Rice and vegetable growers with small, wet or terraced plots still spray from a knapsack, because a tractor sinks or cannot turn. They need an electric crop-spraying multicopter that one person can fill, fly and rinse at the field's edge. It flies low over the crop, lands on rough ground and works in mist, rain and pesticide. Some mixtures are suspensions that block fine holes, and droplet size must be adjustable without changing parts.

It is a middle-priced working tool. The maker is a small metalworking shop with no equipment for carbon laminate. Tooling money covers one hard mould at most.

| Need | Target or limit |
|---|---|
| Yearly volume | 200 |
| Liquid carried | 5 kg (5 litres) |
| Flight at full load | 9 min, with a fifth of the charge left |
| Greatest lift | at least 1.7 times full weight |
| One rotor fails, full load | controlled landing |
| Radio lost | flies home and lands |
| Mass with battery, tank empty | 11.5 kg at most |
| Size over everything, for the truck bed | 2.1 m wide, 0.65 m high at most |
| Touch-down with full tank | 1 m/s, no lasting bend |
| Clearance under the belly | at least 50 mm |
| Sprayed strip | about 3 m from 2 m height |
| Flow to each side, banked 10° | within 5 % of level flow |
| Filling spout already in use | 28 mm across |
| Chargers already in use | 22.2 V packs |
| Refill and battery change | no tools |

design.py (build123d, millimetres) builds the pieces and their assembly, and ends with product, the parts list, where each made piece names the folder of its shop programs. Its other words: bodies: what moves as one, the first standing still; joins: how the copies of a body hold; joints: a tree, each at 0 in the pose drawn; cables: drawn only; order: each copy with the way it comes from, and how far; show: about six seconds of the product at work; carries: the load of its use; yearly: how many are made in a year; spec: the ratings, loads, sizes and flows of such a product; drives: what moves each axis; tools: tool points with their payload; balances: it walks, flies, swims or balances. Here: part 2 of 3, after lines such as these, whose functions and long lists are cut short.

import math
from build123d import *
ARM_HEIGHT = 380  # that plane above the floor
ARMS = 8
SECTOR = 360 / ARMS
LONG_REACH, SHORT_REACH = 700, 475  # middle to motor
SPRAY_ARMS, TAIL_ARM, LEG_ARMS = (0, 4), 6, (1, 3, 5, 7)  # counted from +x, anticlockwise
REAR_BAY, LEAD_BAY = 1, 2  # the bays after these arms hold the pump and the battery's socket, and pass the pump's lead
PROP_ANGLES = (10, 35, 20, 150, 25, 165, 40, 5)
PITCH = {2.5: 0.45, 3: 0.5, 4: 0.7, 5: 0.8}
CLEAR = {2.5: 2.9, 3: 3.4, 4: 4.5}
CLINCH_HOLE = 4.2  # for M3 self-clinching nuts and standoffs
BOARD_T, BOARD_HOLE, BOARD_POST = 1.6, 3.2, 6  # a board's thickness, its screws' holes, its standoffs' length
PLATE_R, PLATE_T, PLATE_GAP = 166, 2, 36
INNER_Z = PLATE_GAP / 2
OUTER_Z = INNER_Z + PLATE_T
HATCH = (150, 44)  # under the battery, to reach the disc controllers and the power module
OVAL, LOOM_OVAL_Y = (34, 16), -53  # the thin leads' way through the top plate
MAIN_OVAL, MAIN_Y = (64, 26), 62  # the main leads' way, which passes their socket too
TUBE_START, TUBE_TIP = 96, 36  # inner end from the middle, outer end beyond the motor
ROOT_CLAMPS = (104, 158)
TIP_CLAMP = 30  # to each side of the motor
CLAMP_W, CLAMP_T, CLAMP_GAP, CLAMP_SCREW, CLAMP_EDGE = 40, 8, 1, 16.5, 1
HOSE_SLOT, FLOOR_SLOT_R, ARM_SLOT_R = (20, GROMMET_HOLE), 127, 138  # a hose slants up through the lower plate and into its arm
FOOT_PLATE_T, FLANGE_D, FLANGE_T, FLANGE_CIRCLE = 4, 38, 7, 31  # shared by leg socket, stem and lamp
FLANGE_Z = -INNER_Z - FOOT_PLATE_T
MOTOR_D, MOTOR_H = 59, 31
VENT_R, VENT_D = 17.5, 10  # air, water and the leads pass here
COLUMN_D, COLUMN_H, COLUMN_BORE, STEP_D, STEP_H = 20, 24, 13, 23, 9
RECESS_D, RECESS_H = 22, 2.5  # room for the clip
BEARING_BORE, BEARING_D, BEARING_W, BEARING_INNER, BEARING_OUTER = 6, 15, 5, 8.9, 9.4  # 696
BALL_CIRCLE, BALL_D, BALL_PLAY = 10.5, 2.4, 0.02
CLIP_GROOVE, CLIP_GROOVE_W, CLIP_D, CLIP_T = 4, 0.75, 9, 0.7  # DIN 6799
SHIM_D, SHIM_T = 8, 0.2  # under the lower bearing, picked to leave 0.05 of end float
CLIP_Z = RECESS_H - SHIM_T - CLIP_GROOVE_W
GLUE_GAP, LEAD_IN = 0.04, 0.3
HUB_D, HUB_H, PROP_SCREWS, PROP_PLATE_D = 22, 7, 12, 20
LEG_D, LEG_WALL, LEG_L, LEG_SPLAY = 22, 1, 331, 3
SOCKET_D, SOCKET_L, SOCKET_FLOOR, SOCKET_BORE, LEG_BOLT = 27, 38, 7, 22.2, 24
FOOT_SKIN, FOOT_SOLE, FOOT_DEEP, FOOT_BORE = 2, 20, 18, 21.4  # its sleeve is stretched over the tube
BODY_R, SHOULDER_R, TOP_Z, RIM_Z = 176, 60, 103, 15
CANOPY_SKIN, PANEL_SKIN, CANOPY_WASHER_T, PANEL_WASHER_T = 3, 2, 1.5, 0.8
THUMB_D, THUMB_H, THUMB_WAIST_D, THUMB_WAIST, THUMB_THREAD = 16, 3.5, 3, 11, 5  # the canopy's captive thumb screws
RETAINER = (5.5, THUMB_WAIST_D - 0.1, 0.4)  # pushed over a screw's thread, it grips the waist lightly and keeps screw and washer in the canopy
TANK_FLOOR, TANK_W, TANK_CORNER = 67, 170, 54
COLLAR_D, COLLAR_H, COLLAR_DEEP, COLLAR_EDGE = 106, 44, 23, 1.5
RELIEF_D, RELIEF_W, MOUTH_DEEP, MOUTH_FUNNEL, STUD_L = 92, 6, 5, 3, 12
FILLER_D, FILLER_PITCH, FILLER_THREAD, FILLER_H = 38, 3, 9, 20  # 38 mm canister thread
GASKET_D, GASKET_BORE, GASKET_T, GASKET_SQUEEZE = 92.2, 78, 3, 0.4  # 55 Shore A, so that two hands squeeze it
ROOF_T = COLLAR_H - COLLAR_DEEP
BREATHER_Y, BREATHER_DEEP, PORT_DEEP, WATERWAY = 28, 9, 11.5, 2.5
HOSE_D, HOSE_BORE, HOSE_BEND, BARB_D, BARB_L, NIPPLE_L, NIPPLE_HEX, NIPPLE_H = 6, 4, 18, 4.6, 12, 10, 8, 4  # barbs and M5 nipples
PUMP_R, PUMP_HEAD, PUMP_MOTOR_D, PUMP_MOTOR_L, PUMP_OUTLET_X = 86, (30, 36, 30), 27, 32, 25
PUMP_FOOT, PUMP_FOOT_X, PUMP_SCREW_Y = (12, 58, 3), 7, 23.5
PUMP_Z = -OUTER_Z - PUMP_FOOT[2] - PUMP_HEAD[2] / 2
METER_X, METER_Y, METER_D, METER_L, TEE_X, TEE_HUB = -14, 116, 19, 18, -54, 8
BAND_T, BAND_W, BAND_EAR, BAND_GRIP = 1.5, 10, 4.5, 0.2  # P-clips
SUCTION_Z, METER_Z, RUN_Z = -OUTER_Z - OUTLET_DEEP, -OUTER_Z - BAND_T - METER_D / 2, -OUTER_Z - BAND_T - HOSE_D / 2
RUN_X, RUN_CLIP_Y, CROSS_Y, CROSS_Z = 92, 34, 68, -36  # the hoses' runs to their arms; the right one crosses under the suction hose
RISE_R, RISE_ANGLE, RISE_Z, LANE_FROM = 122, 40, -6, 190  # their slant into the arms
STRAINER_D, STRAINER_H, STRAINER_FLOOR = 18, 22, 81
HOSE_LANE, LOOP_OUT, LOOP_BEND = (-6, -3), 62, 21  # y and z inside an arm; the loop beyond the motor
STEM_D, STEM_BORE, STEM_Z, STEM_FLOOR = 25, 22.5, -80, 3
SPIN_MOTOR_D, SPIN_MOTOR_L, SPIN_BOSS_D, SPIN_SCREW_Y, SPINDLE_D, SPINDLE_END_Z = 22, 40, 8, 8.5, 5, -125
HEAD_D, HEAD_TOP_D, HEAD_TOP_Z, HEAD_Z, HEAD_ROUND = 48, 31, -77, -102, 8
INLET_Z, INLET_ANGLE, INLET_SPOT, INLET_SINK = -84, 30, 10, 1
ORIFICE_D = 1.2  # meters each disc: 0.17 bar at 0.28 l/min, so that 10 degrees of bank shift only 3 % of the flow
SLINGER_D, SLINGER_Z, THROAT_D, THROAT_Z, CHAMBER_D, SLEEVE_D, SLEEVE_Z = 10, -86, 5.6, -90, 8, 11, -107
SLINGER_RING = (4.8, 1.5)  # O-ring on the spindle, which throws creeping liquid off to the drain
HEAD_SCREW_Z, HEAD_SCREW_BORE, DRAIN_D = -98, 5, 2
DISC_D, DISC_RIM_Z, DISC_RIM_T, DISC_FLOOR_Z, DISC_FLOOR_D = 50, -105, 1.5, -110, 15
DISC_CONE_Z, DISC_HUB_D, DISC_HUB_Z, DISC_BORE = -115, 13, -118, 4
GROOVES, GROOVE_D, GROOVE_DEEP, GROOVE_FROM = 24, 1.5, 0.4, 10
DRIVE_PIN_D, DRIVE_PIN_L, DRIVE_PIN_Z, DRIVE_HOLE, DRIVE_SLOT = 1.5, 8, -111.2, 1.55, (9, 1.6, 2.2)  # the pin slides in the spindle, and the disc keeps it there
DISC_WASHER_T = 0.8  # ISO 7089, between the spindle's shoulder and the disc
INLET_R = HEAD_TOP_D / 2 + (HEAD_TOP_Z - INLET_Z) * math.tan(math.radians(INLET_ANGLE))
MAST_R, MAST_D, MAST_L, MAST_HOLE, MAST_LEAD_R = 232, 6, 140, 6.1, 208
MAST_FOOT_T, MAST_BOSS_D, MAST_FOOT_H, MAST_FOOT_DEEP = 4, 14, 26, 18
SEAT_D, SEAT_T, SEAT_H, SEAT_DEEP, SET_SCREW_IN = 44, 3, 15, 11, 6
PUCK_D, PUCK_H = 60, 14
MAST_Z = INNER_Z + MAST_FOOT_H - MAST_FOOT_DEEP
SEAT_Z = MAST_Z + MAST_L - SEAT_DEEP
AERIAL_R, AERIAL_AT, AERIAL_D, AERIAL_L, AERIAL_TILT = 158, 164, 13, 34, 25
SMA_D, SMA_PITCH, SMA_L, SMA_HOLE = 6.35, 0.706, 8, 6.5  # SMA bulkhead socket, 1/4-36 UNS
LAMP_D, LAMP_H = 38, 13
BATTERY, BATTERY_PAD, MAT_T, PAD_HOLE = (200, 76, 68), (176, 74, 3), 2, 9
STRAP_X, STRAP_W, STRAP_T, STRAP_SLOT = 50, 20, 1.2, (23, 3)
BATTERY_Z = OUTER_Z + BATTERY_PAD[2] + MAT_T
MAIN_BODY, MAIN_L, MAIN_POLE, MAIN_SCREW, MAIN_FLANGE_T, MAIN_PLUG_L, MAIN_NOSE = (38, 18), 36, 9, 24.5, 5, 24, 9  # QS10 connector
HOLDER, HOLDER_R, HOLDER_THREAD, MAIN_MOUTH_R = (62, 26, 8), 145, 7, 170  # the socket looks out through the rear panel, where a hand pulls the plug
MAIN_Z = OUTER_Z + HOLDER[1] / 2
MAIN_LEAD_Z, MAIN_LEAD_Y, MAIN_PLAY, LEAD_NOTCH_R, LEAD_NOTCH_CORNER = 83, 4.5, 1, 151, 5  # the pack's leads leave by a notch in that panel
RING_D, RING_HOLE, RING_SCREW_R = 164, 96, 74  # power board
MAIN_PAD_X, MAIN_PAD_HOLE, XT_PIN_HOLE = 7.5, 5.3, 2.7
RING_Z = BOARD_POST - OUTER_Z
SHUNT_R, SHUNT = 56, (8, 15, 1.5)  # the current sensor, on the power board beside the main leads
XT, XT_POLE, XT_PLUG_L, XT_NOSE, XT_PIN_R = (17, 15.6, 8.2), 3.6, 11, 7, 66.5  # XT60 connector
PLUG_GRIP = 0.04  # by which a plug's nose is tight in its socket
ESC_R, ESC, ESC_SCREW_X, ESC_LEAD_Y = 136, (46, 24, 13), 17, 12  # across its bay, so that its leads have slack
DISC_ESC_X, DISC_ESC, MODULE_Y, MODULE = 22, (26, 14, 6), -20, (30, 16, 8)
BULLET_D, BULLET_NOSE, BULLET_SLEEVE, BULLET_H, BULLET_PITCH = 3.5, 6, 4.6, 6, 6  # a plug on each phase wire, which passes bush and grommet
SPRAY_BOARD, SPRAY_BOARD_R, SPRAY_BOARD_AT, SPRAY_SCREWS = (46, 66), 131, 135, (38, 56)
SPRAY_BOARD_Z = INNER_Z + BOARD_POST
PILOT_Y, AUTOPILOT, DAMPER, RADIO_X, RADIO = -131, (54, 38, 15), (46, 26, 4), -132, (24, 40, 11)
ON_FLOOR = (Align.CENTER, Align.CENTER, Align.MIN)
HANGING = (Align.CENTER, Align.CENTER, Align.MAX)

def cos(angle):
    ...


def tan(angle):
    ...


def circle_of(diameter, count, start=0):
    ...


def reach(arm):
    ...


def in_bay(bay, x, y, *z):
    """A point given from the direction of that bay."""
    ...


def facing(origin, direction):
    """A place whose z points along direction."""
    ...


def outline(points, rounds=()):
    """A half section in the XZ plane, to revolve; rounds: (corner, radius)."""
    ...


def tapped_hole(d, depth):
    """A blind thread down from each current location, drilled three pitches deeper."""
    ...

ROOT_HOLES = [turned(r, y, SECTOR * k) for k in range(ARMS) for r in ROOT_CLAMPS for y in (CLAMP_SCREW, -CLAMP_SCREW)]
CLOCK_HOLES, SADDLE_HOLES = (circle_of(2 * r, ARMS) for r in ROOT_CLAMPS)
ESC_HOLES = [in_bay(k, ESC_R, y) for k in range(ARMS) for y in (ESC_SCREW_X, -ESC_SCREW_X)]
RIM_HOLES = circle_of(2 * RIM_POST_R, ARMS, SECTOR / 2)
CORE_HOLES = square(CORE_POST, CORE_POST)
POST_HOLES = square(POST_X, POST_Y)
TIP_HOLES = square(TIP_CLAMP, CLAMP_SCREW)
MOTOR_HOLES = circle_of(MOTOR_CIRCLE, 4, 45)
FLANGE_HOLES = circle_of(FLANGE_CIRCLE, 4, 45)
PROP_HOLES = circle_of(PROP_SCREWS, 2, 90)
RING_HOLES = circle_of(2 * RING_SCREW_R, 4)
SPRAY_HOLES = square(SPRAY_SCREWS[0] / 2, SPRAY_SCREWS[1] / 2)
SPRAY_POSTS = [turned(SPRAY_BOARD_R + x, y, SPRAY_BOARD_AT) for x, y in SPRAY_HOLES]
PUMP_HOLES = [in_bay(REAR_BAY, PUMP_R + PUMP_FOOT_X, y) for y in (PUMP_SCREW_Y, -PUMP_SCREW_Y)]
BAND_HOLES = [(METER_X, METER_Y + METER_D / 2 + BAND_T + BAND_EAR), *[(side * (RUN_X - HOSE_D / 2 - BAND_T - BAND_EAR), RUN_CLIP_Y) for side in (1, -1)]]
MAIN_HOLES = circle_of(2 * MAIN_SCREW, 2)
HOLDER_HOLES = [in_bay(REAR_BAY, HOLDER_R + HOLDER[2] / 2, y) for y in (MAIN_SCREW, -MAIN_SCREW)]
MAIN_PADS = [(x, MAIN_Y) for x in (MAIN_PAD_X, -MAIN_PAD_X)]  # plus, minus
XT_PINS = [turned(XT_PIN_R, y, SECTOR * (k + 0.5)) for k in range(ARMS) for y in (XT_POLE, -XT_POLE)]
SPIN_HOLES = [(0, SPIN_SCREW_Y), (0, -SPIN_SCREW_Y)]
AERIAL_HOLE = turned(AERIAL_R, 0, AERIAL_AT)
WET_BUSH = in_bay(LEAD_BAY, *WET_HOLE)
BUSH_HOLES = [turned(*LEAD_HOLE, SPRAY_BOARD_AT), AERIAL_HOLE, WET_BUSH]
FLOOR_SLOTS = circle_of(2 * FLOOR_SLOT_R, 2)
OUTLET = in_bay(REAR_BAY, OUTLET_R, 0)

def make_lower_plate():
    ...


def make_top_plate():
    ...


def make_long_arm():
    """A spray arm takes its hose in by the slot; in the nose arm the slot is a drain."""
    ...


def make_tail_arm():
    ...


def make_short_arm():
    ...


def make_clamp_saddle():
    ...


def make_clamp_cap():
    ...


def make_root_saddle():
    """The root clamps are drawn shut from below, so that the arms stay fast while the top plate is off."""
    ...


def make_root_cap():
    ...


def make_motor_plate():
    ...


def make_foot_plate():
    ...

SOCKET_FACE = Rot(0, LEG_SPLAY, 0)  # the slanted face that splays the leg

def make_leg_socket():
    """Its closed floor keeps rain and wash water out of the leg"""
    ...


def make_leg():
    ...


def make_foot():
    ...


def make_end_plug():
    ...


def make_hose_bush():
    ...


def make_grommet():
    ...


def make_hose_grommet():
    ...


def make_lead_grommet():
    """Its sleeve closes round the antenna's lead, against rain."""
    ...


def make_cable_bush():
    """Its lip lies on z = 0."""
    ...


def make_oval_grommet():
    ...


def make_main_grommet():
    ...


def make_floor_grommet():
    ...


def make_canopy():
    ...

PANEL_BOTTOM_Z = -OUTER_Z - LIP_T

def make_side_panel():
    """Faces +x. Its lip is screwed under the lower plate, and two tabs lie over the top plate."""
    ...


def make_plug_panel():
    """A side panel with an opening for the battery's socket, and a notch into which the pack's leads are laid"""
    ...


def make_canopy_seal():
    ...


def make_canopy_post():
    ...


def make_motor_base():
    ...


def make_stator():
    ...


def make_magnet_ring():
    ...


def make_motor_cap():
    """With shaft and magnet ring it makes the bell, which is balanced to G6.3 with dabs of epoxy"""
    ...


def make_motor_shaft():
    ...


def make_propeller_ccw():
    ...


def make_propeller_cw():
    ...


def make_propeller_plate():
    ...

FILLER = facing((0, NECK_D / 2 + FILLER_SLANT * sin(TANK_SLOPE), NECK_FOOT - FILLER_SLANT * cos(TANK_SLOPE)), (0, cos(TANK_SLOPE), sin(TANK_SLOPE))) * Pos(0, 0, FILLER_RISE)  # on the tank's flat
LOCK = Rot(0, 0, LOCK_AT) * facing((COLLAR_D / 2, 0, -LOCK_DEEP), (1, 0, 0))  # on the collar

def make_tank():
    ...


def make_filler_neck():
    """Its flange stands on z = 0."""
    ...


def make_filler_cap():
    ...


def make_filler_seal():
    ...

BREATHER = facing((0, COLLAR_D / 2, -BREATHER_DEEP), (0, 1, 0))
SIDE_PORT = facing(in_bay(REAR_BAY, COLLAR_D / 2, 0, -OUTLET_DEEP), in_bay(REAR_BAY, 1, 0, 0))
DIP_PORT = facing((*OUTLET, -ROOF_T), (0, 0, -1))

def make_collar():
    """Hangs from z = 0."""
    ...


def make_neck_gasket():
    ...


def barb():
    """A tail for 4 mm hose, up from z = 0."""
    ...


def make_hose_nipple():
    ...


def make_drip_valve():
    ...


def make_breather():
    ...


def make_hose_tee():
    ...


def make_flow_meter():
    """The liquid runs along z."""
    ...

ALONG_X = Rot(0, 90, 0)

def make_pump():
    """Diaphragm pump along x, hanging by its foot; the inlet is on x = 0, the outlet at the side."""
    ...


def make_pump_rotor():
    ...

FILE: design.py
def make_strainer():
    with BuildPart() as strainer:
        Cylinder(STRAINER_D / 2, STRAINER_H, align=ON_FLOOR)
        fillet(strainer.edges().filter_by(GeomType.CIRCLE), 2)
        with Locations((0, 0, STRAINER_H)):
            add(barb())
        with Locations((0, 0, 2)):
            Cylinder(STRAINER_D / 2 - 1.5, STRAINER_H - 4, align=ON_FLOOR, mode=Mode.SUBTRACT)
            Cylinder(WATERWAY / 2, STRAINER_H + BARB_L, align=ON_FLOOR, mode=Mode.SUBTRACT)
        with Locations((0, 0, STRAINER_H / 4)), PolarLocations(STRAINER_D / 2, 8):
            Box(5, 4, STRAINER_H / 4, mode=Mode.SUBTRACT)  # windows, behind which the mesh lies
    return strainer.part


def make_hose_clip():
    with BuildPart() as clip:
        with BuildSketch(Plane.XY.offset(2)):
            Circle(HOSE_D / 2 + 0.5)
            with Locations((0, HOSE_D / 2 + 1)):
                Rectangle(2, 2)  # the pinched ear
            Circle(HOSE_D / 2 - 0.1, mode=Mode.SUBTRACT)
        extrude(amount=4)
    return clip.part


def p_clip(held):
    """Hangs from z = 0 round what is that thick and runs along x; its two legs, drawn as one, point along y."""
    loop = held / 2 + BAND_T
    with BuildPart() as clip:
        with BuildSketch(Plane.YZ):
            Rectangle(loop + 2 * BAND_EAR, 2 * BAND_T, align=(Align.MIN, Align.MAX))
            with Locations((0, -loop)):
                Circle(loop)
                Circle((held - BAND_GRIP) / 2, mode=Mode.SUBTRACT)
        extrude(amount=BAND_W / 2, both=True)
        with Locations((0, loop + BAND_EAR)):
            Hole(CLEAR[3] / 2)
    return clip.part


def make_meter_clip():
    return p_clip(METER_D)


def make_run_clip():
    return p_clip(HOSE_D)


def hose(points, bend=HOSE_BEND):
    with BuildPart() as tube:
        with BuildLine() as path:
            FilletPolyline(*points, radius=bend) if len(points) > 2 else Line(*points)
        with BuildSketch(Plane(points[0], z_dir=Vector(points[1]) - Vector(points[0]))):
            Circle(HOSE_D / 2)
            Circle(HOSE_BORE / 2, mode=Mode.SUBTRACT)
        sweep(path=path.line)
    return tube.part


INLET = Pos(INLET_R, 0, INLET_Z) * Rot(0, 90 - INLET_ANGLE, 0) * Pos(0, 0, -INLET_SINK)  # the seat of a head's valve


def spray_route(arm):
    """From under the lower plate, up into the arm and along it, and round the loop to the head, without a joint."""
    way = cos(SECTOR * arm)
    valve = (INLET * Pos(0, 0, 2 * NIPPLE_H)).position
    corner = (LONG_REACH + LOOP_OUT, 0, valve.Z + (LOOP_OUT - valve.X) * tan(INLET_ANGLE))
    rise = [(RUN_X, 0, RUN_Z), (RISE_R, 0, RUN_Z), (RISE_R + (RISE_Z - RUN_Z) / tan(RISE_ANGLE), 0, RISE_Z)]
    inside = [(LANE_FROM, *HOSE_LANE), (LONG_REACH + 4, *HOSE_LANE), (LONG_REACH + TUBE_TIP - 12, 0, 0), (LONG_REACH + LOOP_OUT, 0, 0), corner, (LONG_REACH + valve.X, 0, valve.Z)]
    return [(way * x, way * y, z) for x, y, z in rise + inside]


PUMP_OUT = in_bay(REAR_BAY, PUMP_R + PUMP_OUTLET_X, PUMP_HEAD[1] / 2, METER_Z)
HOSES = {  # centre lines, in the direction of flow
    "Dip hose": [(*OUTLET, STRAINER_FLOOR + STRAINER_H - ARM_HEIGHT), (*OUTLET, -OUTER_Z - ROOF_T - NIPPLE_H)],
    "Suction hose": [in_bay(REAR_BAY, r, 0, SUCTION_Z) for r in (COLLAR_D / 2 + NIPPLE_H, PUMP_R)],
    "Pressure hose": [PUMP_OUT, (PUMP_OUT[0] - (METER_Y - PUMP_OUT[1]) * tan(SECTOR * (REAR_BAY + 0.5)), METER_Y, METER_Z), (METER_X + METER_L / 2, METER_Y, METER_Z)],
    "Link hose": [(METER_X - METER_L / 2, METER_Y, METER_Z), (TEE_X + TEE_HUB / 2, METER_Y, METER_Z)],
    "Right hose": [(TEE_X, METER_Y - TEE_HUB / 2, METER_Z), (TEE_X, CROSS_Y, METER_Z), (0, CROSS_Y, CROSS_Z), (RUN_X / 2, CROSS_Y, CROSS_Z), (RUN_X, CROSS_Y, RUN_Z), *spray_route(SPRAY_ARMS[0])],
    "Left hose": [(TEE_X - TEE_HUB / 2, METER_Y, METER_Z), (-RUN_X, METER_Y, METER_Z), (-RUN_X, CROSS_Y, RUN_Z), *spray_route(SPRAY_ARMS[1])],
}


def make_dip_hose():
    return hose(HOSES["Dip hose"])


def make_suction_hose():
    return hose(HOSES["Suction hose"])


def make_pressure_hose():
    return hose(HOSES["Pressure hose"])


def make_link_hose():
    return hose(HOSES["Link hose"])


def make_right_hose():
    return hose(HOSES["Right hose"], LOOP_BEND)


def make_left_hose():
    return hose(HOSES["Left hose"], LOOP_BEND)


# ---------------------------------------------------------------- spray head

SPIN_FACE_Z = STEM_Z + STEM_FLOOR
STEM_DRAIN_Z = SPIN_FACE_Z + DRAIN_D  # water that follows the motor's lead into the stem leaves here


def make_stem():
    with BuildPart() as stem:
        revolve(outline([(STEM_BORE / 2 + LEAD_IN, FLANGE_Z), (FLANGE_D / 2, FLANGE_Z), (FLANGE_D / 2, FLANGE_Z - FLANGE_T), (STEM_D / 2, FLANGE_Z - FLANGE_T), (STEM_D / 2, STEM_Z + 0.5),
                         (STEM_D / 2 - 0.5, STEM_Z), (SPIN_BOSS_D / 2, STEM_Z), (SPIN_BOSS_D / 2, SPIN_FACE_Z), (STEM_BORE / 2, SPIN_FACE_Z), (STEM_BORE / 2, FLANGE_Z - LEAD_IN)]), Axis.Z)
        with Locations(*[(*at, FLANGE_Z) for at in FLANGE_HOLES]):
            Hole(3 / 2, FLANGE_T)
        with Locations(*[(*at, SPIN_FACE_Z) for at in SPIN_HOLES]):
            Hole(CLEAR[2.5] / 2, STEM_FLOOR)
        with Locations(facing((0, 0, STEM_DRAIN_Z), (-1, 0, 0))):
            Cylinder(DRAIN_D / 2, STEM_D, align=ON_FLOOR, mode=Mode.SUBTRACT)
    return stem.part


def make_disc_motor():
    with BuildPart() as can:
        with Locations((0, 0, SPIN_FACE_Z)):
            Cylinder(SPIN_MOTOR_D / 2, SPIN_MOTOR_L, align=ON_FLOOR)
            chamfer(can.edges().filter_by(GeomType.CIRCLE), 0.6)
            Cylinder(SPIN_BOSS_D / 2 - 0.02, 2, align=HANGING)
        revolve(outline([(0, STEM_Z), (SPINDLE_D / 2 + 0.05, STEM_Z), (SPINDLE_D / 2 + 0.05, SPIN_FACE_Z + 6.8), (5.5, SPIN_FACE_Z + 6.8), (5.5, SPIN_FACE_Z + 32.2),
                         (SPINDLE_D / 2 + 0.05, SPIN_FACE_Z + 32.2), (SPINDLE_D / 2 + 0.05, SPIN_FACE_Z + 38.5), (0, SPIN_FACE_Z + 38.5)]), Axis.Z, mode=Mode.SUBTRACT)
        with Locations(*[(*at, SPIN_FACE_Z) for at in SPIN_HOLES]):
            Cylinder(2.5 / 2, 5.5, align=ON_FLOOR, mode=Mode.SUBTRACT)
    return can.part


def make_disc_spindle():
    shoulder = DISC_FLOOR_Z + DISC_WASHER_T
    with BuildPart() as rotor:
        revolve(outline([(0, SPINDLE_END_Z), (DISC_BORE / 2, SPINDLE_END_Z), (DISC_BORE / 2, shoulder), (SPINDLE_D / 2, shoulder), (SPINDLE_D / 2, SPIN_FACE_Z + 7), (5, SPIN_FACE_Z + 7),
                         (5, SPIN_FACE_Z + 32), (SPINDLE_D / 2, SPIN_FACE_Z + 32), (SPINDLE_D / 2, SPIN_FACE_Z + 38), (0, SPIN_FACE_Z + 38)]), Axis.Z)
        with Locations(facing((0, 0, DRIVE_PIN_Z), (1, 0, 0))):
            Hole(DRIVE_HOLE / 2)
    return rotor.part


HEAD_WAIST_Z = HEAD_TOP_Z - (HEAD_D - HEAD_TOP_D) / 2 / tan(INLET_ANGLE)
HEAD_SEAT_D = STEM_D + 0.1
DRAIN_Z = SLINGER_Z + DRAIN_D


def make_feed_body():
    """The liquid enters at the side through the orifice, runs down round the spindle and leaves the sleeve over the middle of the disc."""
    with BuildPart() as body:
        revolve(outline([(HEAD_SEAT_D / 2 + LEAD_IN, HEAD_TOP_Z), (HEAD_TOP_D / 2, HEAD_TOP_Z), (HEAD_D / 2, HEAD_WAIST_Z), (HEAD_D / 2, HEAD_Z + 1), (HEAD_D / 2 - 1, HEAD_Z), (SLEEVE_D / 2, HEAD_Z), (SLEEVE_D / 2, SLEEVE_Z),
                         (CHAMBER_D / 2, SLEEVE_Z), (CHAMBER_D / 2, THROAT_Z), (THROAT_D / 2, THROAT_Z), (THROAT_D / 2, SLINGER_Z), (SLINGER_D / 2, SLINGER_Z), (SLINGER_D / 2, STEM_Z),
                         (HEAD_SEAT_D / 2, STEM_Z), (HEAD_SEAT_D / 2, HEAD_TOP_Z - LEAD_IN)], [((HEAD_D / 2, HEAD_WAIST_Z), HEAD_ROUND)]), Axis.Z)
        with Locations(*[facing((*at, HEAD_Z), (0, 0, -1)) for at in SPIN_HOLES]):
            CounterBoreHole(CLEAR[2.5] / 2, HEAD_SCREW_BORE / 2, HEAD_SCREW_Z - HEAD_Z, HEAD_TOP_Z - HEAD_Z)
        with Locations(INLET):
            Cylinder(INLET_SPOT / 2, 2 * INLET_SINK, align=ON_FLOOR, mode=Mode.SUBTRACT)
            tapped_hole(5, PORT_DEEP)
            Hole(ORIFICE_D / 2, INLET_R - 1)
        with Locations(facing((0, 0, DRAIN_Z), (-1, 0, 0))):
            Cylinder(DRAIN_D / 2, HEAD_D, align=ON_FLOOR, mode=Mode.SUBTRACT)
    return body.part


DISH_ANGLE = math.degrees(math.atan2(DISC_RIM_Z - DISC_FLOOR_Z, (DISC_D - DISC_FLOOR_D) / 2))


def groove_centre(radius):
    """The z of a groove's centre line at that radius."""
    return DISC_FLOOR_Z + (radius - DISC_FLOOR_D / 2) * tan(DISH_ANGLE) + (GROOVE_D / 2 - GROOVE_DEEP) / cos(DISH_ANGLE)


def make_disc():
    with BuildPart() as groove:
        with BuildSketch(Plane.XZ):
            with Locations((0, DISC_D / 4)):
                SlotCenterToCenter(DISC_D / 2, GROOVE_D, rotation=90)
            split(bisect_by=Plane.YZ)
        revolve(axis=Axis.Z)
    with BuildPart() as disc:
        revolve(outline([(DISC_BORE / 2, DISC_FLOOR_Z), (DISC_FLOOR_D / 2, DISC_FLOOR_Z), (DISC_D / 2, DISC_RIM_Z), (DISC_D / 2, DISC_RIM_Z - DISC_RIM_T), (DISC_HUB_D / 2, DISC_CONE_Z),
                         (DISC_HUB_D / 2, DISC_HUB_Z), (DISC_BORE / 2, DISC_HUB_Z)]), Axis.Z)
        with Locations(*[Rot(0, 0, 360 * (k + 0.5) / GROOVES) * Pos(GROOVE_FROM, 0, groove_centre(GROOVE_FROM)) * Rot(0, 90 - DISH_ANGLE, 0) for k in range(GROOVES)]):
            add(groove.part, mode=Mode.SUBTRACT)
        with BuildSketch(Plane.XY.offset(DISC_FLOOR_Z)):
            SlotOverall(*DRIVE_SLOT[:2])
        extrude(amount=-DRIVE_SLOT[2], mode=Mode.SUBTRACT)
    return disc.part


def make_slinger():
    with BuildPart() as ring:
        Torus(sum(SLINGER_RING) / 2, SLINGER_RING[1] / 2)
    return ring.part


# ---------------------------------------------------------------- antenna, aerial and lamp

def make_mast_foot():
    with BuildPart() as foot:
        with BuildSketch():
            SlotOverall(CLAMP_W + 2, MAST_BOSS_D + 2)
        extrude(amount=MAST_FOOT_T)
        Cylinder(MAST_BOSS_D / 2, MAST_FOOT_H, align=ON_FLOOR)
        with Locations((0, 0, MAST_FOOT_H)):
            Hole(MAST_HOLE / 2, MAST_FOOT_DEEP)
        with GridLocations(2 * CLAMP_SCREW, 0, 2, 1):
            Hole(CLEAR[3] / 2)
        with Locations(facing((0, 0, MAST_FOOT_H - SET_SCREW_IN), (0, -1, 0))):
            Cylinder(3 / 2, MAST_BOSS_D, align=ON_FLOOR, mode=Mode.SUBTRACT)
    return foot.part


def make_mast():
    with BuildPart() as mast:
        Cylinder(MAST_D / 2, MAST_L, align=ON_FLOOR)
    return mast.part


def make_antenna_seat():
    with BuildPart() as seat:
        revolve(outline([(MAST_HOLE / 2, 0), (MAST_BOSS_D / 2 - 0.5, 0), (MAST_BOSS_D / 2, 0.5), (MAST_BOSS_D / 2, SEAT_H - SEAT_T - 2), (SEAT_D / 2, SEAT_H - SEAT_T + 1), (SEAT_D / 2, SEAT_H),
                         (0, SEAT_H), (0, SEAT_DEEP), (MAST_HOLE / 2, SEAT_DEEP)]), Axis.Z)
        with Locations(facing((0, 0, SET_SCREW_IN - 1), (0, -1, 0))):
            Cylinder(3 / 2, MAST_BOSS_D, align=ON_FLOOR, mode=Mode.SUBTRACT)
    return seat.part


def make_antenna():
    with BuildPart() as puck:
        revolve(outline([(0, 0), (PUCK_D / 2, 0), (PUCK_D / 2, PUCK_H - 4), (PUCK_D / 5, PUCK_H), (0, PUCK_H)], [((PUCK_D / 2, 0), 2), ((PUCK_D / 2, PUCK_H - 4), 6), ((PUCK_D / 5, PUCK_H), 60)]), Axis.Z)
    return puck.part


def make_aerial():
    """Hangs from z = 0 by its threaded socket, with the whip tilted at its knuckle."""
    with BuildPart() as aerial:
        Cylinder(SMA_D / 2, SMA_L, align=ON_FLOOR)
        Cylinder(AERIAL_D / 2 - 1.5, AERIAL_D / 2, align=HANGING)
        with Locations(Pos(0, 0, -AERIAL_D * 0.65) * Rot(0, -AERIAL_TILT, 0)):
            Sphere(AERIAL_D / 2 - 0.5)
            with Locations((0, 0, -2)):
                Cone(AERIAL_D / 2 + 0.5, AERIAL_D / 2, AERIAL_L - 2, align=HANGING)
        fillet(aerial.faces().filter_by(GeomType.PLANE).sort_by(Axis.Z)[0].edges(), 3)
    return aerial.part


def make_lamp():
    with BuildPart() as lamp:
        revolve(outline([(0, 0), (LAMP_D / 2, 0), (LAMP_D / 2, -LAMP_H), (0, -LAMP_H)], [((LAMP_D / 2, -LAMP_H), 5)]), Axis.Z)
        with Locations(*FLANGE_HOLES):
            Hole(3 / 2, FLANGE_T + 1)
    return lamp.part


# ---------------------------------------------------------------- electrics

def case(size, corner, edge=0):
    """A rounded block that stands on z = 0."""
    with BuildPart() as block:
        with BuildSketch():
            RectangleRounded(*size[:2], corner)
        extrude(amount=size[2])
        if edge:
            fillet(block.edges().group_by(Axis.Z)[-1], edge)
    return block.part


def make_battery():
    with BuildPart() as pack:
        Box(*BATTERY, align=ON_FLOOR)
        fillet(pack.edges(), 4)
    return pack.part


def battery_bed(thickness):
    """Leaves the hatch and the core screws open."""
    with BuildPart() as bed:
        with BuildSketch():
            RectangleRounded(*BATTERY_PAD[:2], 5)
            SlotOverall(*HATCH, mode=Mode.SUBTRACT)
            with Locations(*CORE_HOLES):
                Circle(PAD_HOLE / 2, mode=Mode.SUBTRACT)
        extrude(amount=thickness)
    return bed.part


def make_battery_pad():
    return battery_bed(BATTERY_PAD[2])


def make_battery_mat():
    """Keeps the pack from sliding, and off the screws' heads."""
    return battery_bed(MAT_T)


def make_battery_strap():
    width, height = BATTERY[1], BATTERY_Z + BATTERY[2] - INNER_Z
    with BuildPart() as strap:
        with BuildSketch(Plane.YZ) as band, Locations((0, height / 2)):
            Rectangle(width + 2 * STRAP_T, height + 2 * STRAP_T)
            Rectangle(width, height, mode=Mode.SUBTRACT)
            corners = band.vertices().group_by(Axis.Y)
            fillet(corners[-1], 4 + STRAP_T)
            fillet(band.vertices().filter_by(lambda v: abs(v.Y - height) < 0.01 and abs(abs(v.X) - width / 2) < 0.01), 4)
            fillet(band.vertices().group_by(Axis.Y)[0], STRAP_T)
        extrude(amount=STRAP_W / 2, both=True)
    return strap.part


def holder_blank():
    with BuildPart() as blank:
        with BuildSketch():
            RectangleRounded(*HOLDER[:2], 2)
            SlotOverall(MAIN_BODY[0] + MAIN_PLAY, MAIN_BODY[1] + MAIN_PLAY, mode=Mode.SUBTRACT)
        extrude(amount=HOLDER[2])
    return blank.part


def make_socket_holder():
    """Stands on edge on the top plate; the socket's flange lies against z = 0."""
    with BuildPart() as holder:
        add(holder_blank())
        with Locations(*MAIN_HOLES):
            Hole(CLEAR[3] / 2)
        with Locations(*[facing((x, -HOLDER[1] / 2, HOLDER[2] / 2), (0, -1, 0)) for x, _ in MAIN_HOLES]):
            tapped_hole(3, HOLDER_THREAD)
    return holder.part


MAIN_OUT = MAIN_MOUTH_R - HOLDER_R


def make_battery_socket():
    """Its flange hangs from z = 0, and its mouth looks along z."""
    with BuildPart() as socket:
        with BuildSketch():
            SlotOverall(2 * MAIN_SCREW + 8, MAIN_BODY[1] + 3)
            with Locations(*MAIN_HOLES):
                Circle(3 / 2, mode=Mode.SUBTRACT)
        extrude(amount=-MAIN_FLANGE_T)
        with BuildSketch(Plane.XY.offset(MAIN_OUT)):
            SlotOverall(*MAIN_BODY)
        extrude(amount=-MAIN_L)
        with BuildSketch(Plane.XY.offset(MAIN_OUT)):
            SlotOverall(MAIN_BODY[0] - 3, MAIN_BODY[1] - 3)
        extrude(amount=-MAIN_NOSE - 1, mode=Mode.SUBTRACT)
    return socket.part


def make_battery_plug():
    with BuildPart() as plug:
        with BuildSketch():
            SlotOverall(*MAIN_BODY)
        extrude(amount=MAIN_PLUG_L)
        with BuildSketch():
            SlotOverall(MAIN_BODY[0] - 3 + PLUG_GRIP, MAIN_BODY[1] - 3 + PLUG_GRIP)
        extrude(amount=-MAIN_NOSE)
    return plug.part


def make_power_board():
    with BuildPart() as board:
        with BuildSketch():
            Circle(RING_D / 2)
            Circle(RING_HOLE / 2, mode=Mode.SUBTRACT)
            for holes, d in ((RING_HOLES, BOARD_HOLE), (MAIN_PADS, MAIN_PAD_HOLE), (XT_PINS, XT_PIN_HOLE)):
                with Locations(*holes):
                    Circle(d / 2, mode=Mode.SUBTRACT)
        extrude(amount=BOARD_T)
    return board.part


def make_spray_board():
    with BuildPart() as board:
        with BuildSketch():
            RectangleRounded(*SPRAY_BOARD, 2)
            with Locations(*SPRAY_HOLES):
                Circle(BOARD_HOLE / 2, mode=Mode.SUBTRACT)
        extrude(amount=BOARD_T)
    return board.part


def make_current_sensor():
    return case(SHUNT, 0.5)


def xt_key(inset):
    """The keyed outline of an XT60 connector, across x."""
    width, height = XT[1] - 2 * inset, XT[2] - 2 * inset
    with BuildSketch(Plane.YZ) as key, Locations((0, XT[2] / 2)):
        Rectangle(width, height)
        chamfer(key.vertices().group_by(Axis.X)[0], height / 4)
    return key.sketch


def make_controller_socket():
    """Lies on the board with its mouth on x = 0."""
    with BuildPart() as socket:
        extrude(xt_key(0), -XT[0], dir=(1, 0, 0))
        extrude(xt_key(1), -XT_NOSE - 0.5, dir=(1, 0, 0), mode=Mode.SUBTRACT)
    return socket.part


def make_controller_plug():
    with BuildPart() as plug:
        extrude(xt_key(0), XT_PLUG_L, dir=(1, 0, 0))
        extrude(xt_key(1 - PLUG_GRIP / 2), -XT_NOSE, dir=(1, 0, 0))
    return plug.part


def make_speed_controller():
    with BuildPart() as controller:
        add(case(ESC, 2, 1))
        with Locations(*[(x, 0, ESC[2]) for x in (ESC_SCREW_X, -ESC_SCREW_X)]), GridLocations(0, 4, 1, 5):
            Box(ESC[0] / 3, 2, 5, mode=Mode.SUBTRACT)  # between the cooling fins
        with GridLocations(2 * ESC_SCREW_X, 0, 2, 1):
            Hole(3 / 2, 5.5)
        with Locations((0, 0, ESC[2])), GridLocations(BULLET_PITCH, 0, 3, 1):
            Hole(BULLET_D / 2, BULLET_NOSE + 0.5)
    return controller.part


def make_motor_plug():
    with BuildPart() as plug:
        Cylinder(BULLET_SLEEVE / 2, BULLET_H, align=ON_FLOOR)
        Cylinder((BULLET_D + PLUG_GRIP) / 2, BULLET_NOSE, align=HANGING)
    return plug.part


def make_power_module():
    return case(MODULE, 2, 1)


def make_disc_controller():
    return case(DISC_ESC, 2, 1)


def make_flight_controller():
    return case(AUTOPILOT, 4, 2)


def make_damper():
    return case(DAMPER, 3)


def make_radio():
    return case(RADIO, 2, 1)


# ---------------------------------------------------------------- standard parts

def screw(d, length, button=True):
    """ISO 7380 button head or ISO 4762 cap screw."""
    head_d, head_h, key = {(3, True): (5.7, 1.65, 2), (4, True): (7.6, 2.2, 2.5), (2.5, False): (4.5, 2.5, 2), (4, False): (7, 4, 3)}[d, button]
    with BuildPart() as part:
        Cylinder(head_d / 2, head_h, align=ON_FLOOR)
        fillet(part.edges().group_by(Axis.Z)[-1], head_h * (0.85 if button else 0.1))
        Cylinder(d / 2, length, align=HANGING)
        with BuildSketch(Plane.XY.offset(head_h)):
            RegularPolygon(key / 2, 6, major_radius=False)
        extrude(amount=-0.6 * head_h, mode=Mode.SUBTRACT)
    return part.part


def make_screw_m3x6():
    return screw(3, 6)


def make_screw_m3x8():
    return screw(3, 8)


def make_screw_m3x10():
    return screw(3, 10)


def make_screw_m3x12():
    return screw(3, 12)


def make_screw_m3x14():
    return screw(3, 14)


def make_screw_m3x30():
    return screw(3, 30)


def make_screw_m4x10():
    return screw(4, 10)


def make_leg_bolt():
    return screw(4, 35, button=False)


def make_head_screw():
    return screw(2.5, 25, button=False)


def make_thumb_screw():
    with BuildPart() as part:
        with BuildSketch():
            Circle(THUMB_D / 2)
            with PolarLocations(THUMB_D / 2, 24):
                Circle(0.5, mode=Mode.SUBTRACT)  # the knurl
        extrude(amount=THUMB_H)
        Cylinder(THUMB_WAIST_D / 2, THUMB_WAIST, align=HANGING)
        with Locations((0, 0, -THUMB_WAIST)):
            Cylinder(4 / 2, THUMB_THREAD, align=HANGING)
    return part.part


def make_set_screw():
    with BuildPart() as part:
        Cylinder(3 / 2, 4, align=HANGING)
        with BuildSketch():
            RegularPolygon(1.5 / 2, 6, major_radius=False)
        extrude(amount=-1.5, mode=Mode.SUBTRACT)
    return part.part


def hexagon(flats, height):
    with BuildPart() as bar:
        with BuildSketch():
            RegularPolygon(flats / 2, 6, major_radius=False)
        extrude(amount=height)
    return bar.part


def make_lock_nut():
    with BuildPart() as nut:
        add(hexagon(7, 3.2))
        Cylinder(6.6 / 2, 5, align=ON_FLOOR)
        Hole(4 / 2)
    return nut.part


def make_aerial_nut():
    with BuildPart() as nut:
        add(hexagon(8, 1.8))
        Hole(SMA_D / 2)
    return nut.part


def make_rim_standoff():
    with BuildPart() as post:
        add(hexagon(5.5, PLATE_GAP))
        with Locations((0, 0, 0), (0, 0, PLATE_GAP)):
            Hole(3 / 2, 10)
    return post.part


def make_core_standoff():
    with BuildPart() as post:
        add(hexagon(7, PLATE_GAP))
        Cylinder(4 / 2, STUD_L, align=HANGING)
        with Locations((0, 0, PLATE_GAP)):
            Hole(4 / 2, 10)
    return post.part


def sleeve(outside, bore, height):
    with BuildPart() as ring:
        Cylinder(outside / 2, height, align=ON_FLOOR)
        if bore:
            Hole(bore / 2)
    return ring.part


def make_board_standoff():
    return sleeve(CLINCH_HOLE, 3, BOARD_POST)


def make_clinch_nut():
    with BuildPart() as nut:
        Cylinder(6.3 / 2, 1.5, align=ON_FLOOR)
        Cylinder(CLINCH_HOLE / 2, 0.9, align=HANGING)
        Hole(3 / 2)
    return nut.part


def make_disc_washer():
    return sleeve(9, 4.3, DISC_WASHER_T)


def make_panel_washer():
    return sleeve(9, 3.2, PANEL_WASHER_T)


def make_canopy_washer():
    return sleeve(10, 4, CANOPY_WASHER_T)


def make_canopy_retainer():
    return sleeve(*RETAINER)


def make_drive_pin():
    return sleeve(DRIVE_PIN_D, 0, DRIVE_PIN_L)


def make_bearing_inner():
    with BuildPart() as ring:
        add(sleeve(BEARING_INNER, BEARING_BORE, BEARING_W))
        with Locations((0, 0, BEARING_W / 2)):
            Torus(BALL_CIRCLE / 2, BALL_D / 2 + BALL_PLAY, mode=Mode.SUBTRACT)  # the raceway
    return ring.part


def make_bearing_outer():
    with BuildPart() as ring:
        add(sleeve(BEARING_D, BEARING_OUTER, BEARING_W))
        with Locations((0, 0, BEARING_W / 2)):
            Torus(BALL_CIRCLE / 2, BALL_D / 2)  # the row of balls, as one ring
    return ring.part


def make_shaft_shim():
    return sleeve(SHIM_D, BEARING_BORE, SHIM_T)


def make_shaft_clip():
    with BuildPart() as clip:
        add(sleeve(CLIP_D, CLIP_GROOVE, CLIP_T))
        with Locations((CLIP_D / 2, 0)):
            Box(CLIP_D, CLIP_GROOVE * 0.84, 3 * CLIP_T, mode=Mode.SUBTRACT)
    return clip.part


# ---------------------------------------------------------------- places

UP = Pos(0, 0, ARM_HEIGHT)
FLIP = Rot(180, 0, 0)
ARM = [UP * Rot(0, 0, SECTOR * k) for k in range(ARMS)]
BAY = [UP * Rot(0, 0, SECTOR * (k + 0.5)) for k in range(ARMS)]  # between an arm and the next
TIP = [ARM[k] * Pos(reach(k), 0, 0) for k in range(ARMS)]
MOTOR = [tip * Pos(0, 0, OUTER_Z) for tip in TIP]
ROTOR = [MOTOR[k] * Rot(0, 0, PROP_ANGLES[k] - SECTOR * k) for k in range(ARMS)]
HEAD = [TIP[k] for k in SPRAY_ARMS]
LEG = [TIP[k] * Pos(0, 0, FLANGE_Z) * SOCKET_FACE.inverse() for k in LEG_ARMS]

PLAIN_ARMS = [k for k in range(ARMS) if k not in SPRAY_ARMS]
LONG_ARMS = [k for k in range(ARMS) if k not in LEG_ARMS]
WIRED_FEET = [*SPRAY_ARMS, TAIL_ARM]  # those with a spray head or the lamp
FOOT_ARMS = [*LEG_ARMS, *WIRED_FEET]  # those with a foot plate under the motor
MAST = UP * Pos(0, -MAST_R)
ROOT_CLAMP = [arm * Pos(r, 0, 0) for arm in ARM for r in ROOT_CLAMPS]
CLAMP = [*[tip * Pos(x, 0, 0) for tip in TIP for x in (-TIP_CLAMP, TIP_CLAMP)], ARM[TAIL_ARM] * Pos(MAST_R, 0, 0)]
ACROSS = Plane((-CLAMP_T / 2, 0, 0), x_dir=(0, 1, 0), z_dir=(1, 0, 0)).location
SPRAY_DECK = UP * Rot(0, 0, SPRAY_BOARD_AT) * Pos(SPRAY_BOARD_R, 0, SPRAY_BOARD_Z)
PLAIN_BAYS = [k for k in range(ARMS) if k != REAR_BAY]
COLLAR, FILLER_AT = UP * Pos(0, 0, -OUTER_Z), Pos(0, 0, TANK_FLOOR) * FILLER
PUMP_AT = BAY[REAR_BAY] * Pos(PUMP_R, 0, PUMP_Z)
SOCKET = BAY[REAR_BAY] * Plane((HOLDER_R, 0, MAIN_Z), x_dir=(0, 1, 0), z_dir=(1, 0, 0)).location
CONTROLLER = [bay * Pos(ESC_R, 0, -INNER_Z) * Rot(0, 0, -90) for bay in BAY]
LANES = {-1: "red", 0: "yellow", 1: "black"}  # a motor's three wires
BEARING_Z = (RECESS_H, COLUMN_H - BEARING_W)
CLIPS = [facing(route[end], Vector(route[inner]) - Vector(route[end])) for route in HOSES.values() for end, inner in ((0, 1), (-1, -2))]


def on(place, holes, z, turn=Location()):
    """A place at each of the holes, at that height."""
    return [place * Pos(x, y, z) * turn for x, y in holes]


if __name__ == "__main__":
    m3x6, m3x8, m3x10, m3x12, m3x14 = make_screw_m3x6(), make_screw_m3x8(), make_screw_m3x10(), make_screw_m3x12(), make_screw_m3x14()
    m3x30, m4x10 = make_screw_m3x30(), make_screw_m4x10()

    def copies(piece, places):
        return [place * piece for place in places]

    assembly = Compound(children=[
        UP * Pos(0, 0, -OUTER_Z) * make_lower_plate(),  # Lower plate-1
        UP * Pos(0, 0, INNER_Z) * make_top_plate(),  # Top plate-1
        *copies(make_long_arm(), [ARM[k] * Pos(TUBE_START, 0, 0) for k in LONG_ARMS if k != TAIL_ARM]),  # Long arm
        ARM[TAIL_ARM] * Pos(TUBE_START, 0, 0) * make_tail_arm(),  # Tail arm-1
        *copies(make_short_arm(), [ARM[k] * Pos(TUBE_START, 0, 0) for k in LEG_ARMS]),  # Short arm
        *copies(make_root_saddle(), [clamp * FLIP * ACROSS for clamp in ROOT_CLAMP]),  # Root saddle
        *copies(make_root_cap(), [clamp * ACROSS for clamp in ROOT_CLAMP]),  # Root cap
        *copies(make_clamp_saddle(), [clamp * FLIP * ACROSS for clamp in CLAMP]),  # Clamp saddle
        *copies(make_clamp_cap(), [clamp * ACROSS for clamp in CLAMP]),  # Clamp cap
        *copies(m3x10, on(UP, CLOCK_HOLES, -OUTER_Z, FLIP)),  # Root clocking screw
        *copies(m3x8, [tip * Pos(-TIP_CLAMP, 0, -INNER_Z) * FLIP for tip in TIP]),  # Tip clocking screw
        *copies(m3x6, on(UP, SADDLE_HOLES, -OUTER_Z, FLIP)),  # Saddle screw
        *copies(m3x30, on(UP, ROOT_HOLES, -OUTER_Z, FLIP)),  # Root screw
        *copies(m3x8, on(UP, ROOT_HOLES, OUTER_Z)),  # Deck screw
        *copies(m3x30, [place for tip in TIP for place in on(tip, TIP_HOLES, OUTER_Z)]),  # Mount screw
        *copies(make_rim_standoff(), on(UP, RIM_HOLES, -INNER_Z)),  # Rim standoff
        *copies(m3x8, on(UP, RIM_HOLES, OUTER_Z)),  # Rim screw
        *copies(make_core_standoff(), on(UP, CORE_HOLES, -INNER_Z)),  # Core standoff
        *copies(m4x10, on(UP, CORE_HOLES, OUTER_Z)),  # Core screw
        *copies(make_grommet(), [*[tip * Pos(-VENT_R, 0, 0) for tip in TIP], *[TIP[k] * FLIP for k in LONG_ARMS]]),  # Grommet
        ARM[TAIL_ARM] * Pos(MAST_LEAD_R, 0, 0) * make_lead_grommet(),  # Lead grommet-1
        *copies(make_hose_grommet(), [ARM[k] * Pos(ARM_SLOT_R, 0, 0) * FLIP for k in SPRAY_ARMS]),  # Hose grommet
        *copies(make_floor_grommet(), on(UP, FLOOR_SLOTS, -OUTER_Z)),  # Floor grommet
        *copies(make_cable_bush(), [*[tip * Pos(-VENT_R, 0, INNER_Z) * FLIP for tip in TIP], *[TIP[k] * Pos(0, 0, -INNER_Z) for k in WIRED_FEET], *on(UP, BUSH_HOLES, OUTER_Z), UP * Pos(*WET_BUSH, -INNER_Z)]),  # Cable bush
        UP * Pos(0, LOOM_OVAL_Y, INNER_Z) * make_oval_grommet(),  # Oval grommet-1
        UP * Pos(0, MAIN_Y, INNER_Z) * make_main_grommet(),  # Main grommet-1
        *copies(make_end_plug(), [TIP[k] * Pos(TUBE_TIP, 0, 0) * Rot(0, 90, 0) for k in PLAIN_ARMS]),  # End plug
        *copies(make_hose_bush(), [head * Pos(TUBE_TIP, 0, 0) * Rot(0, 90, 0) for head in HEAD]),  # Hose bush

        *copies(make_motor_plate(), [tip * Pos(0, 0, INNER_Z) for tip in TIP]),  # Motor plate
        *copies(m3x6, [place for tip in TIP for place in on(tip, MOTOR_HOLES, INNER_Z, FLIP)]),  # Motor screw
        *copies(make_motor_base(), MOTOR),  # Motor base
        *copies(make_stator(), [motor * Pos(0, 0, STEP_H) for motor in MOTOR]),  # Stator
        *copies(make_bearing_outer(), [motor * Pos(0, 0, z) for motor in MOTOR for z in BEARING_Z]),  # Bearing outer ring
        *copies(make_bearing_inner(), [motor * Pos(0, 0, z) for motor in MOTOR for z in BEARING_Z]),  # Bearing inner ring
        *copies(make_motor_shaft(), ROTOR),  # Motor shaft
        *copies(make_motor_cap(), ROTOR),  # Motor cap
        *copies(make_magnet_ring(), ROTOR),  # Magnet ring
        *copies(make_shaft_shim(), [motor * Pos(0, 0, RECESS_H - SHIM_T) for motor in MOTOR]),  # Shaft shim
        *copies(make_shaft_clip(), [motor * Pos(0, 0, CLIP_Z) for motor in MOTOR]),  # Shaft clip
        *copies(make_propeller_ccw(), [ROTOR[k] * Pos(0, 0, MOTOR_H) for k in LONG_ARMS]),  # Propeller CCW
        *copies(make_propeller_cw(), [ROTOR[k] * Pos(0, 0, MOTOR_H) for k in LEG_ARMS]),  # Propeller CW
        *copies(make_propeller_plate(), [rotor * Pos(0, 0, MOTOR_H + HUB_H) for rotor in ROTOR]),  # Propeller plate
        *copies(m3x14, [place for rotor in ROTOR for place in on(rotor, PROP_HOLES, MOTOR_H + HUB_H + PLATE_T)]),  # Propeller screw

        *copies(make_foot_plate(), [TIP[k] * Pos(0, 0, FLANGE_Z) for k in FOOT_ARMS]),  # Foot plate
        *copies(m3x10, [place for k in FOOT_ARMS for place in on(TIP[k], TIP_HOLES, FLANGE_Z, FLIP)]),  # Foot plate screw
        *copies(m3x10, [place for k in FOOT_ARMS for place in on(TIP[k], FLANGE_HOLES, -INNER_Z)]),  # Flange screw
        *copies(make_leg_socket(), LEG),  # Leg socket
        *copies(make_leg(), [leg * Pos(0, 0, -SOCKET_FLOOR) for leg in LEG]),  # Leg
        *copies(make_foot(), [leg * Pos(0, 0, -SOCKET_FLOOR - LEG_L - FOOT_SOLE) for leg in LEG]),  # Foot
        *copies(make_leg_bolt(), [leg * Pos(0, SOCKET_D / 2, -LEG_BOLT) * Rot(-90, 0, 0) for leg in LEG]),  # Leg bolt
        *copies(make_lock_nut(), [leg * Pos(0, -SOCKET_D / 2, -LEG_BOLT) * Rot(90, 0, 0) for leg in LEG]),  # Leg nut

        UP * make_canopy(),  # Canopy-1
        UP * make_canopy_seal(),  # Canopy seal-1
        *copies(make_side_panel(), [BAY[k] for k in PLAIN_BAYS]),  # Side panel
        BAY[REAR_BAY] * make_plug_panel(),  # Plug panel-1
        *copies(make_panel_washer(), on(UP, RIM_HOLES, PANEL_BOTTOM_Z, FLIP)),  # Panel washer
        *copies(m3x10, on(UP, RIM_HOLES, PANEL_BOTTOM_Z - PANEL_WASHER_T, FLIP)),  # Panel screw
        *copies(make_canopy_post(), on(UP, POST_HOLES, OUTER_Z)),  # Canopy post
        *copies(m4x10, on(UP, POST_HOLES, INNER_Z, FLIP)),  # Post screw
        *copies(make_canopy_washer(), on(UP, POST_HOLES, TOP_Z)),  # Canopy washer
        *copies(make_thumb_screw(), on(UP, POST_HOLES, TOP_Z + CANOPY_WASHER_T)),  # Canopy screw
        *copies(make_canopy_retainer(), on(UP, POST_HOLES, TOP_Z - CANOPY_SKIN, FLIP)),  # Canopy retainer

        Pos(0, 0, TANK_FLOOR) * make_tank(),  # Tank-1
        FILLER_AT * make_filler_neck(),  # Filler neck-1
        FILLER_AT * make_filler_cap(),  # Filler cap-1
        FILLER_AT * make_filler_seal(),  # Filler seal-1
        COLLAR * make_collar(),  # Collar-1
        COLLAR * Pos(0, 0, -ROOF_T - GASKET_T) * make_neck_gasket(),  # Neck gasket-1
        COLLAR * LOCK * m4x10,  # Tank lock screw-1
        COLLAR * BREATHER * make_breather(),  # Breather-1
        *copies(make_hose_nipple(), [COLLAR * DIP_PORT, COLLAR * SIDE_PORT]),  # Hose nipple
        Pos(*OUTLET, STRAINER_FLOOR) * make_strainer(),  # Strainer-1
        PUMP_AT * make_pump(),  # Pump-1
        PUMP_AT * make_pump_rotor(),  # Pump rotor-1
        *copies(m3x8, on(UP, PUMP_HOLES, -OUTER_Z - PUMP_FOOT[2], FLIP)),  # Pump screw
        UP * Pos(METER_X, METER_Y, METER_Z) * ALONG_X * make_flow_meter(),  # Flow meter-1
        UP * Pos(METER_X, METER_Y, -OUTER_Z) * make_meter_clip(),  # Meter clip-1
        *copies(make_run_clip(), [UP * Pos(side * RUN_X, RUN_CLIP_Y, -OUTER_Z) * Rot(0, 0, side * 90) for side in (1, -1)]),  # Run clip
        *copies(m3x8, on(UP, BAND_HOLES, -OUTER_Z - 2 * BAND_T, FLIP)),  # Clip screw
        UP * Pos(TEE_X, METER_Y, METER_Z) * make_hose_tee(),  # Hose tee-1
        UP * make_dip_hose(),  # Dip hose-1
        UP * make_suction_hose(),  # Suction hose-1
        UP * make_pressure_hose(),  # Pressure hose-1
        UP * make_link_hose(),  # Link hose-1
        UP * make_right_hose(),  # Right hose-1
        UP * make_left_hose(),  # Left hose-1
        *copies(make_hose_clip(), [UP * clip for clip in CLIPS]),  # Hose clip

        *copies(make_stem(), HEAD),  # Stem
        *copies(make_disc_motor(), HEAD),  # Disc motor
        *copies(make_disc_spindle(), HEAD),  # Disc spindle
        *copies(make_slinger(), [head * Pos(0, 0, (STEM_Z + SLINGER_Z) / 2) for head in HEAD]),  # Slinger
        *copies(make_feed_body(), HEAD),  # Feed body
        *copies(make_head_screw(), [place for head in HEAD for place in on(head, SPIN_HOLES, HEAD_SCREW_Z, FLIP)]),  # Head screw
        *copies(make_drip_valve(), [head * INLET for head in HEAD]),  # Drip valve
        *copies(make_disc_washer(), [head * Pos(0, 0, DISC_FLOOR_Z) for head in HEAD]),  # Disc washer
        *copies(make_drive_pin(), [head * Pos(-DRIVE_PIN_L / 2, 0, DRIVE_PIN_Z) * Rot(0, 90, 0) for head in HEAD]),  # Drive pin
        *copies(make_disc(), HEAD),  # Disc
        *copies(make_lock_nut(), [head * Pos(0, 0, DISC_HUB_Z) * FLIP for head in HEAD]),  # Disc nut

        MAST * Pos(0, 0, INNER_Z) * make_mast_foot(),  # Mast foot-1
        *copies(m3x30, on(MAST, circle_of(2 * CLAMP_SCREW, 2), INNER_Z + MAST_FOOT_T)),  # Mast screw
        MAST * Pos(0, 0, MAST_Z) * make_mast(),  # Mast-1
        MAST * Pos(0, 0, SEAT_Z) * make_antenna_seat(),  # Antenna seat-1
        *copies(make_set_screw(), [MAST * Pos(0, -MAST_D / 2 - 4, z) * Rot(90, 0, 0) for z in (INNER_Z + MAST_FOOT_H - SET_SCREW_IN, SEAT_Z + SET_SCREW_IN - 1)]),  # Set screw
        MAST * Pos(0, 0, SEAT_Z + SEAT_H) * make_antenna(),  # Antenna-1
        UP * Pos(*AERIAL_HOLE, -OUTER_Z) * make_aerial(),  # Aerial-1
        UP * Pos(*AERIAL_HOLE, -INNER_Z) * make_aerial_nut(),  # Aerial nut-1
        TIP[TAIL_ARM] * Pos(0, 0, FLANGE_Z) * make_lamp(),  # Lamp-1

        UP * Pos(0, 0, OUTER_Z) * make_battery_pad(),  # Battery pad-1
        UP * Pos(0, 0, BATTERY_Z - MAT_T) * make_battery_mat(),  # Battery mat-1
        UP * Pos(0, 0, BATTERY_Z) * make_battery(),  # Battery-1
        *copies(make_battery_strap(), [UP * Pos(x, 0, INNER_Z) for x in (STRAP_X, -STRAP_X)]),  # Battery strap
        SOCKET * make_socket_holder(),  # Socket holder-1
        *copies(m3x8, on(UP, HOLDER_HOLES, INNER_Z, FLIP)),  # Holder screw
        SOCKET * make_battery_socket(),  # Battery socket-1
        SOCKET * Pos(0, 0, MAIN_OUT) * make_battery_plug(),  # Battery plug-1
        *copies(m3x12, on(SOCKET, MAIN_HOLES, HOLDER[2])),  # Socket screw
        *copies(make_clinch_nut(), on(UP, PUMP_HOLES + BAND_HOLES, -INNER_Z)),  # Clinch nut
        *copies(make_board_standoff(), on(UP, RING_HOLES, -OUTER_Z) + on(UP, SPRAY_POSTS, INNER_Z)),  # Board standoff
        *copies(m3x6, on(UP, RING_HOLES, RING_Z + BOARD_T) + on(SPRAY_DECK, SPRAY_HOLES, BOARD_T)),  # Board screw
        UP * Pos(0, 0, RING_Z) * make_power_board(),  # Power board-1
        BAY[REAR_BAY] * Pos(SHUNT_R, 0, RING_Z + BOARD_T) * make_current_sensor(),  # Current sensor-1
        SPRAY_DECK * make_spray_board(),  # Spray board-1
        *copies(make_controller_socket(), [bay * Pos(RING_D / 2, 0, RING_Z + BOARD_T) for bay in BAY]),  # Controller socket
        *copies(make_controller_plug(), [bay * Pos(RING_D / 2, 0, RING_Z + BOARD_T) for bay in BAY]),  # Controller plug
        *copies(make_speed_controller(), CONTROLLER),  # Speed controller
        *copies(m3x6, on(UP, ESC_HOLES, -OUTER_Z, FLIP)),  # Controller screw
        *copies(make_motor_plug(), [controller * Pos(lane * BULLET_PITCH, 0, ESC[2]) for controller in CONTROLLER for lane in LANES]),  # Motor plug
        *copies(make_disc_controller(), [ARM[k] * Pos(DISC_ESC_X, 0, -INNER_Z) for k in SPRAY_ARMS]),  # Disc controller
        UP * Pos(0, MODULE_Y, -INNER_Z) * make_power_module(),  # Power module-1
        UP * Pos(0, PILOT_Y, OUTER_Z) * make_damper(),  # Damper-1
        UP * Pos(0, PILOT_Y, OUTER_Z + DAMPER[2]) * make_flight_controller(),  # Flight controller-1
        UP * Pos(RADIO_X, 0, OUTER_Z) * make_radio(),  # Radio-1
    ])


# ---------------------------------------------------------------- the product

ALUMINIUM, BLACK, BRIGHT, STAINLESS = "aluminium 6061-T6", "black anodised", "aluminium", "stainless steel"
Z_UP, Z_DOWN = [0, 0, 1], [0, 0, -1]
EACH_ARM = range(ARMS)


def made(folder, material=ALUMINIUM, finish=BLACK, **more):
    return {"folder": folder, "material": material, "finish": finish, **more}


def bought(name, material, finish, grams, **more):
    return {"bought": name, "material": material, "finish": finish, "grams": grams, **more}


def standard(name):
    return {"bought": name, "finish": STAINLESS}


def thread(d, start, end, male=False, pitch=None):
    return {"male": male, "d": d, "pitch": pitch or PITCH[d], "from": list(start), "to": list(end)}


def threads_at(d, holes, start, end):
    return [thread(d, (*at, start), (*at, end)) for at in holes]


def spot(place, *at):
    return [round(v, 3) for v in (place * Pos(*at)).position]


def way(place, *direction):
    return [round(v, 5) for v in (place * Pos(*direction)).position - place.position]


def named(piece, count, first=0):
    return [f"{piece}-{first + k + 1}" for k in range(count)]


def share(piece, each, index):
    """The copies of a piece that belong to the index-th arm, leg or head."""
    return named(piece, each, each * index)


def put(copies, direction=Z_UP, travel=40, **more):
    return {"put": [copies] if isinstance(copies, str) else copies, "from": direction, "travel": travel, **more}


def lay(copies, how="threaded"):
    return {"put": [copies] if isinstance(copies, str) else copies, "in_place": how}


def cable(d, colour, place, corners):
    """A lead along straight runs, with a bend of a little over three diameters at each corner."""
    corners = [Vector(corner) for corner in corners]
    runs = [(b - a).normalized() for a, b in zip(corners, corners[1:])]
    through = [(corners[0], runs[0])]
    for corner, before, after in zip(corners[1:], runs, runs[1:]):
        back = 3.1 * d * tan(before.get_angle(after) / 2)
        through += [(corner - before * back, before), (corner + after * back, after)]
    through.append((corners[-1], runs[-1]))
    return {"d": d, "finish": f"{colour} rubber", "through": [["frame", spot(place, *at), way(place, *heading)] for at, heading in through]}


NIPPLE_THREAD = [thread(5, (0, 0, 0), (0, 0, -NIPPLE_L), male=True)]
FILLER_TURNS = (0, 0, FILLER_H), (0, 0, FILLER_H - FILLER_THREAD)
PU_HOSE = "polyurethane hose 6 x 4"
SPIN_MOTOR = "brushless inrunner motor 2240, 800 rpm/V, 22.2 V, 60 W, sealed ball bearings, long shaft with M4 end"
ROTOR_MOTOR = "frameless brushless outrunner motor 5212, wound stator of 24 teeth in 0.2 mm laminations and ring of 22 N42SH magnets, 340 rpm/V, 22.2 V, 35 A"
PUMP = "splash-proof diaphragm pump with DC motor 12 V 8 W, 1.5 l/min, 2 bar, FKM diaphragm and valves"
PIECES = {
    "Lower plate": made("lower_plate"), "Top plate": made("top_plate"),
    "Long arm": made("long_arm"), "Tail arm": made("tail_arm"), "Short arm": made("short_arm", "aluminium 7075-T6"),
    "Root saddle": made("root_saddle"), "Root cap": made("root_cap"), "Clamp saddle": made("clamp_saddle"), "Clamp cap": made("clamp_cap"), "Motor plate": made("motor_plate"),
    "Motor base": made("motor_base"), "Motor cap": made("motor_cap"), "Motor shaft": made("motor_shaft", "stainless steel 420", STAINLESS),
    "Propeller plate": made("propeller_plate"), "Foot plate": made("foot_plate", finish=BRIGHT), "Leg socket": made("leg_socket", finish="dark grey anodised"), "Leg": made("leg"),
    "Canopy": made("canopy", "ASA", "#c3c8c4 plastic"), "Side panel": made("side_panel", "ASA", "#474c4b plastic"), "Plug panel": made("plug_panel", "ASA", "#474c4b plastic"),
    "Canopy post": made("canopy_post", finish="red anodised"), "Socket holder": made("socket_holder"),
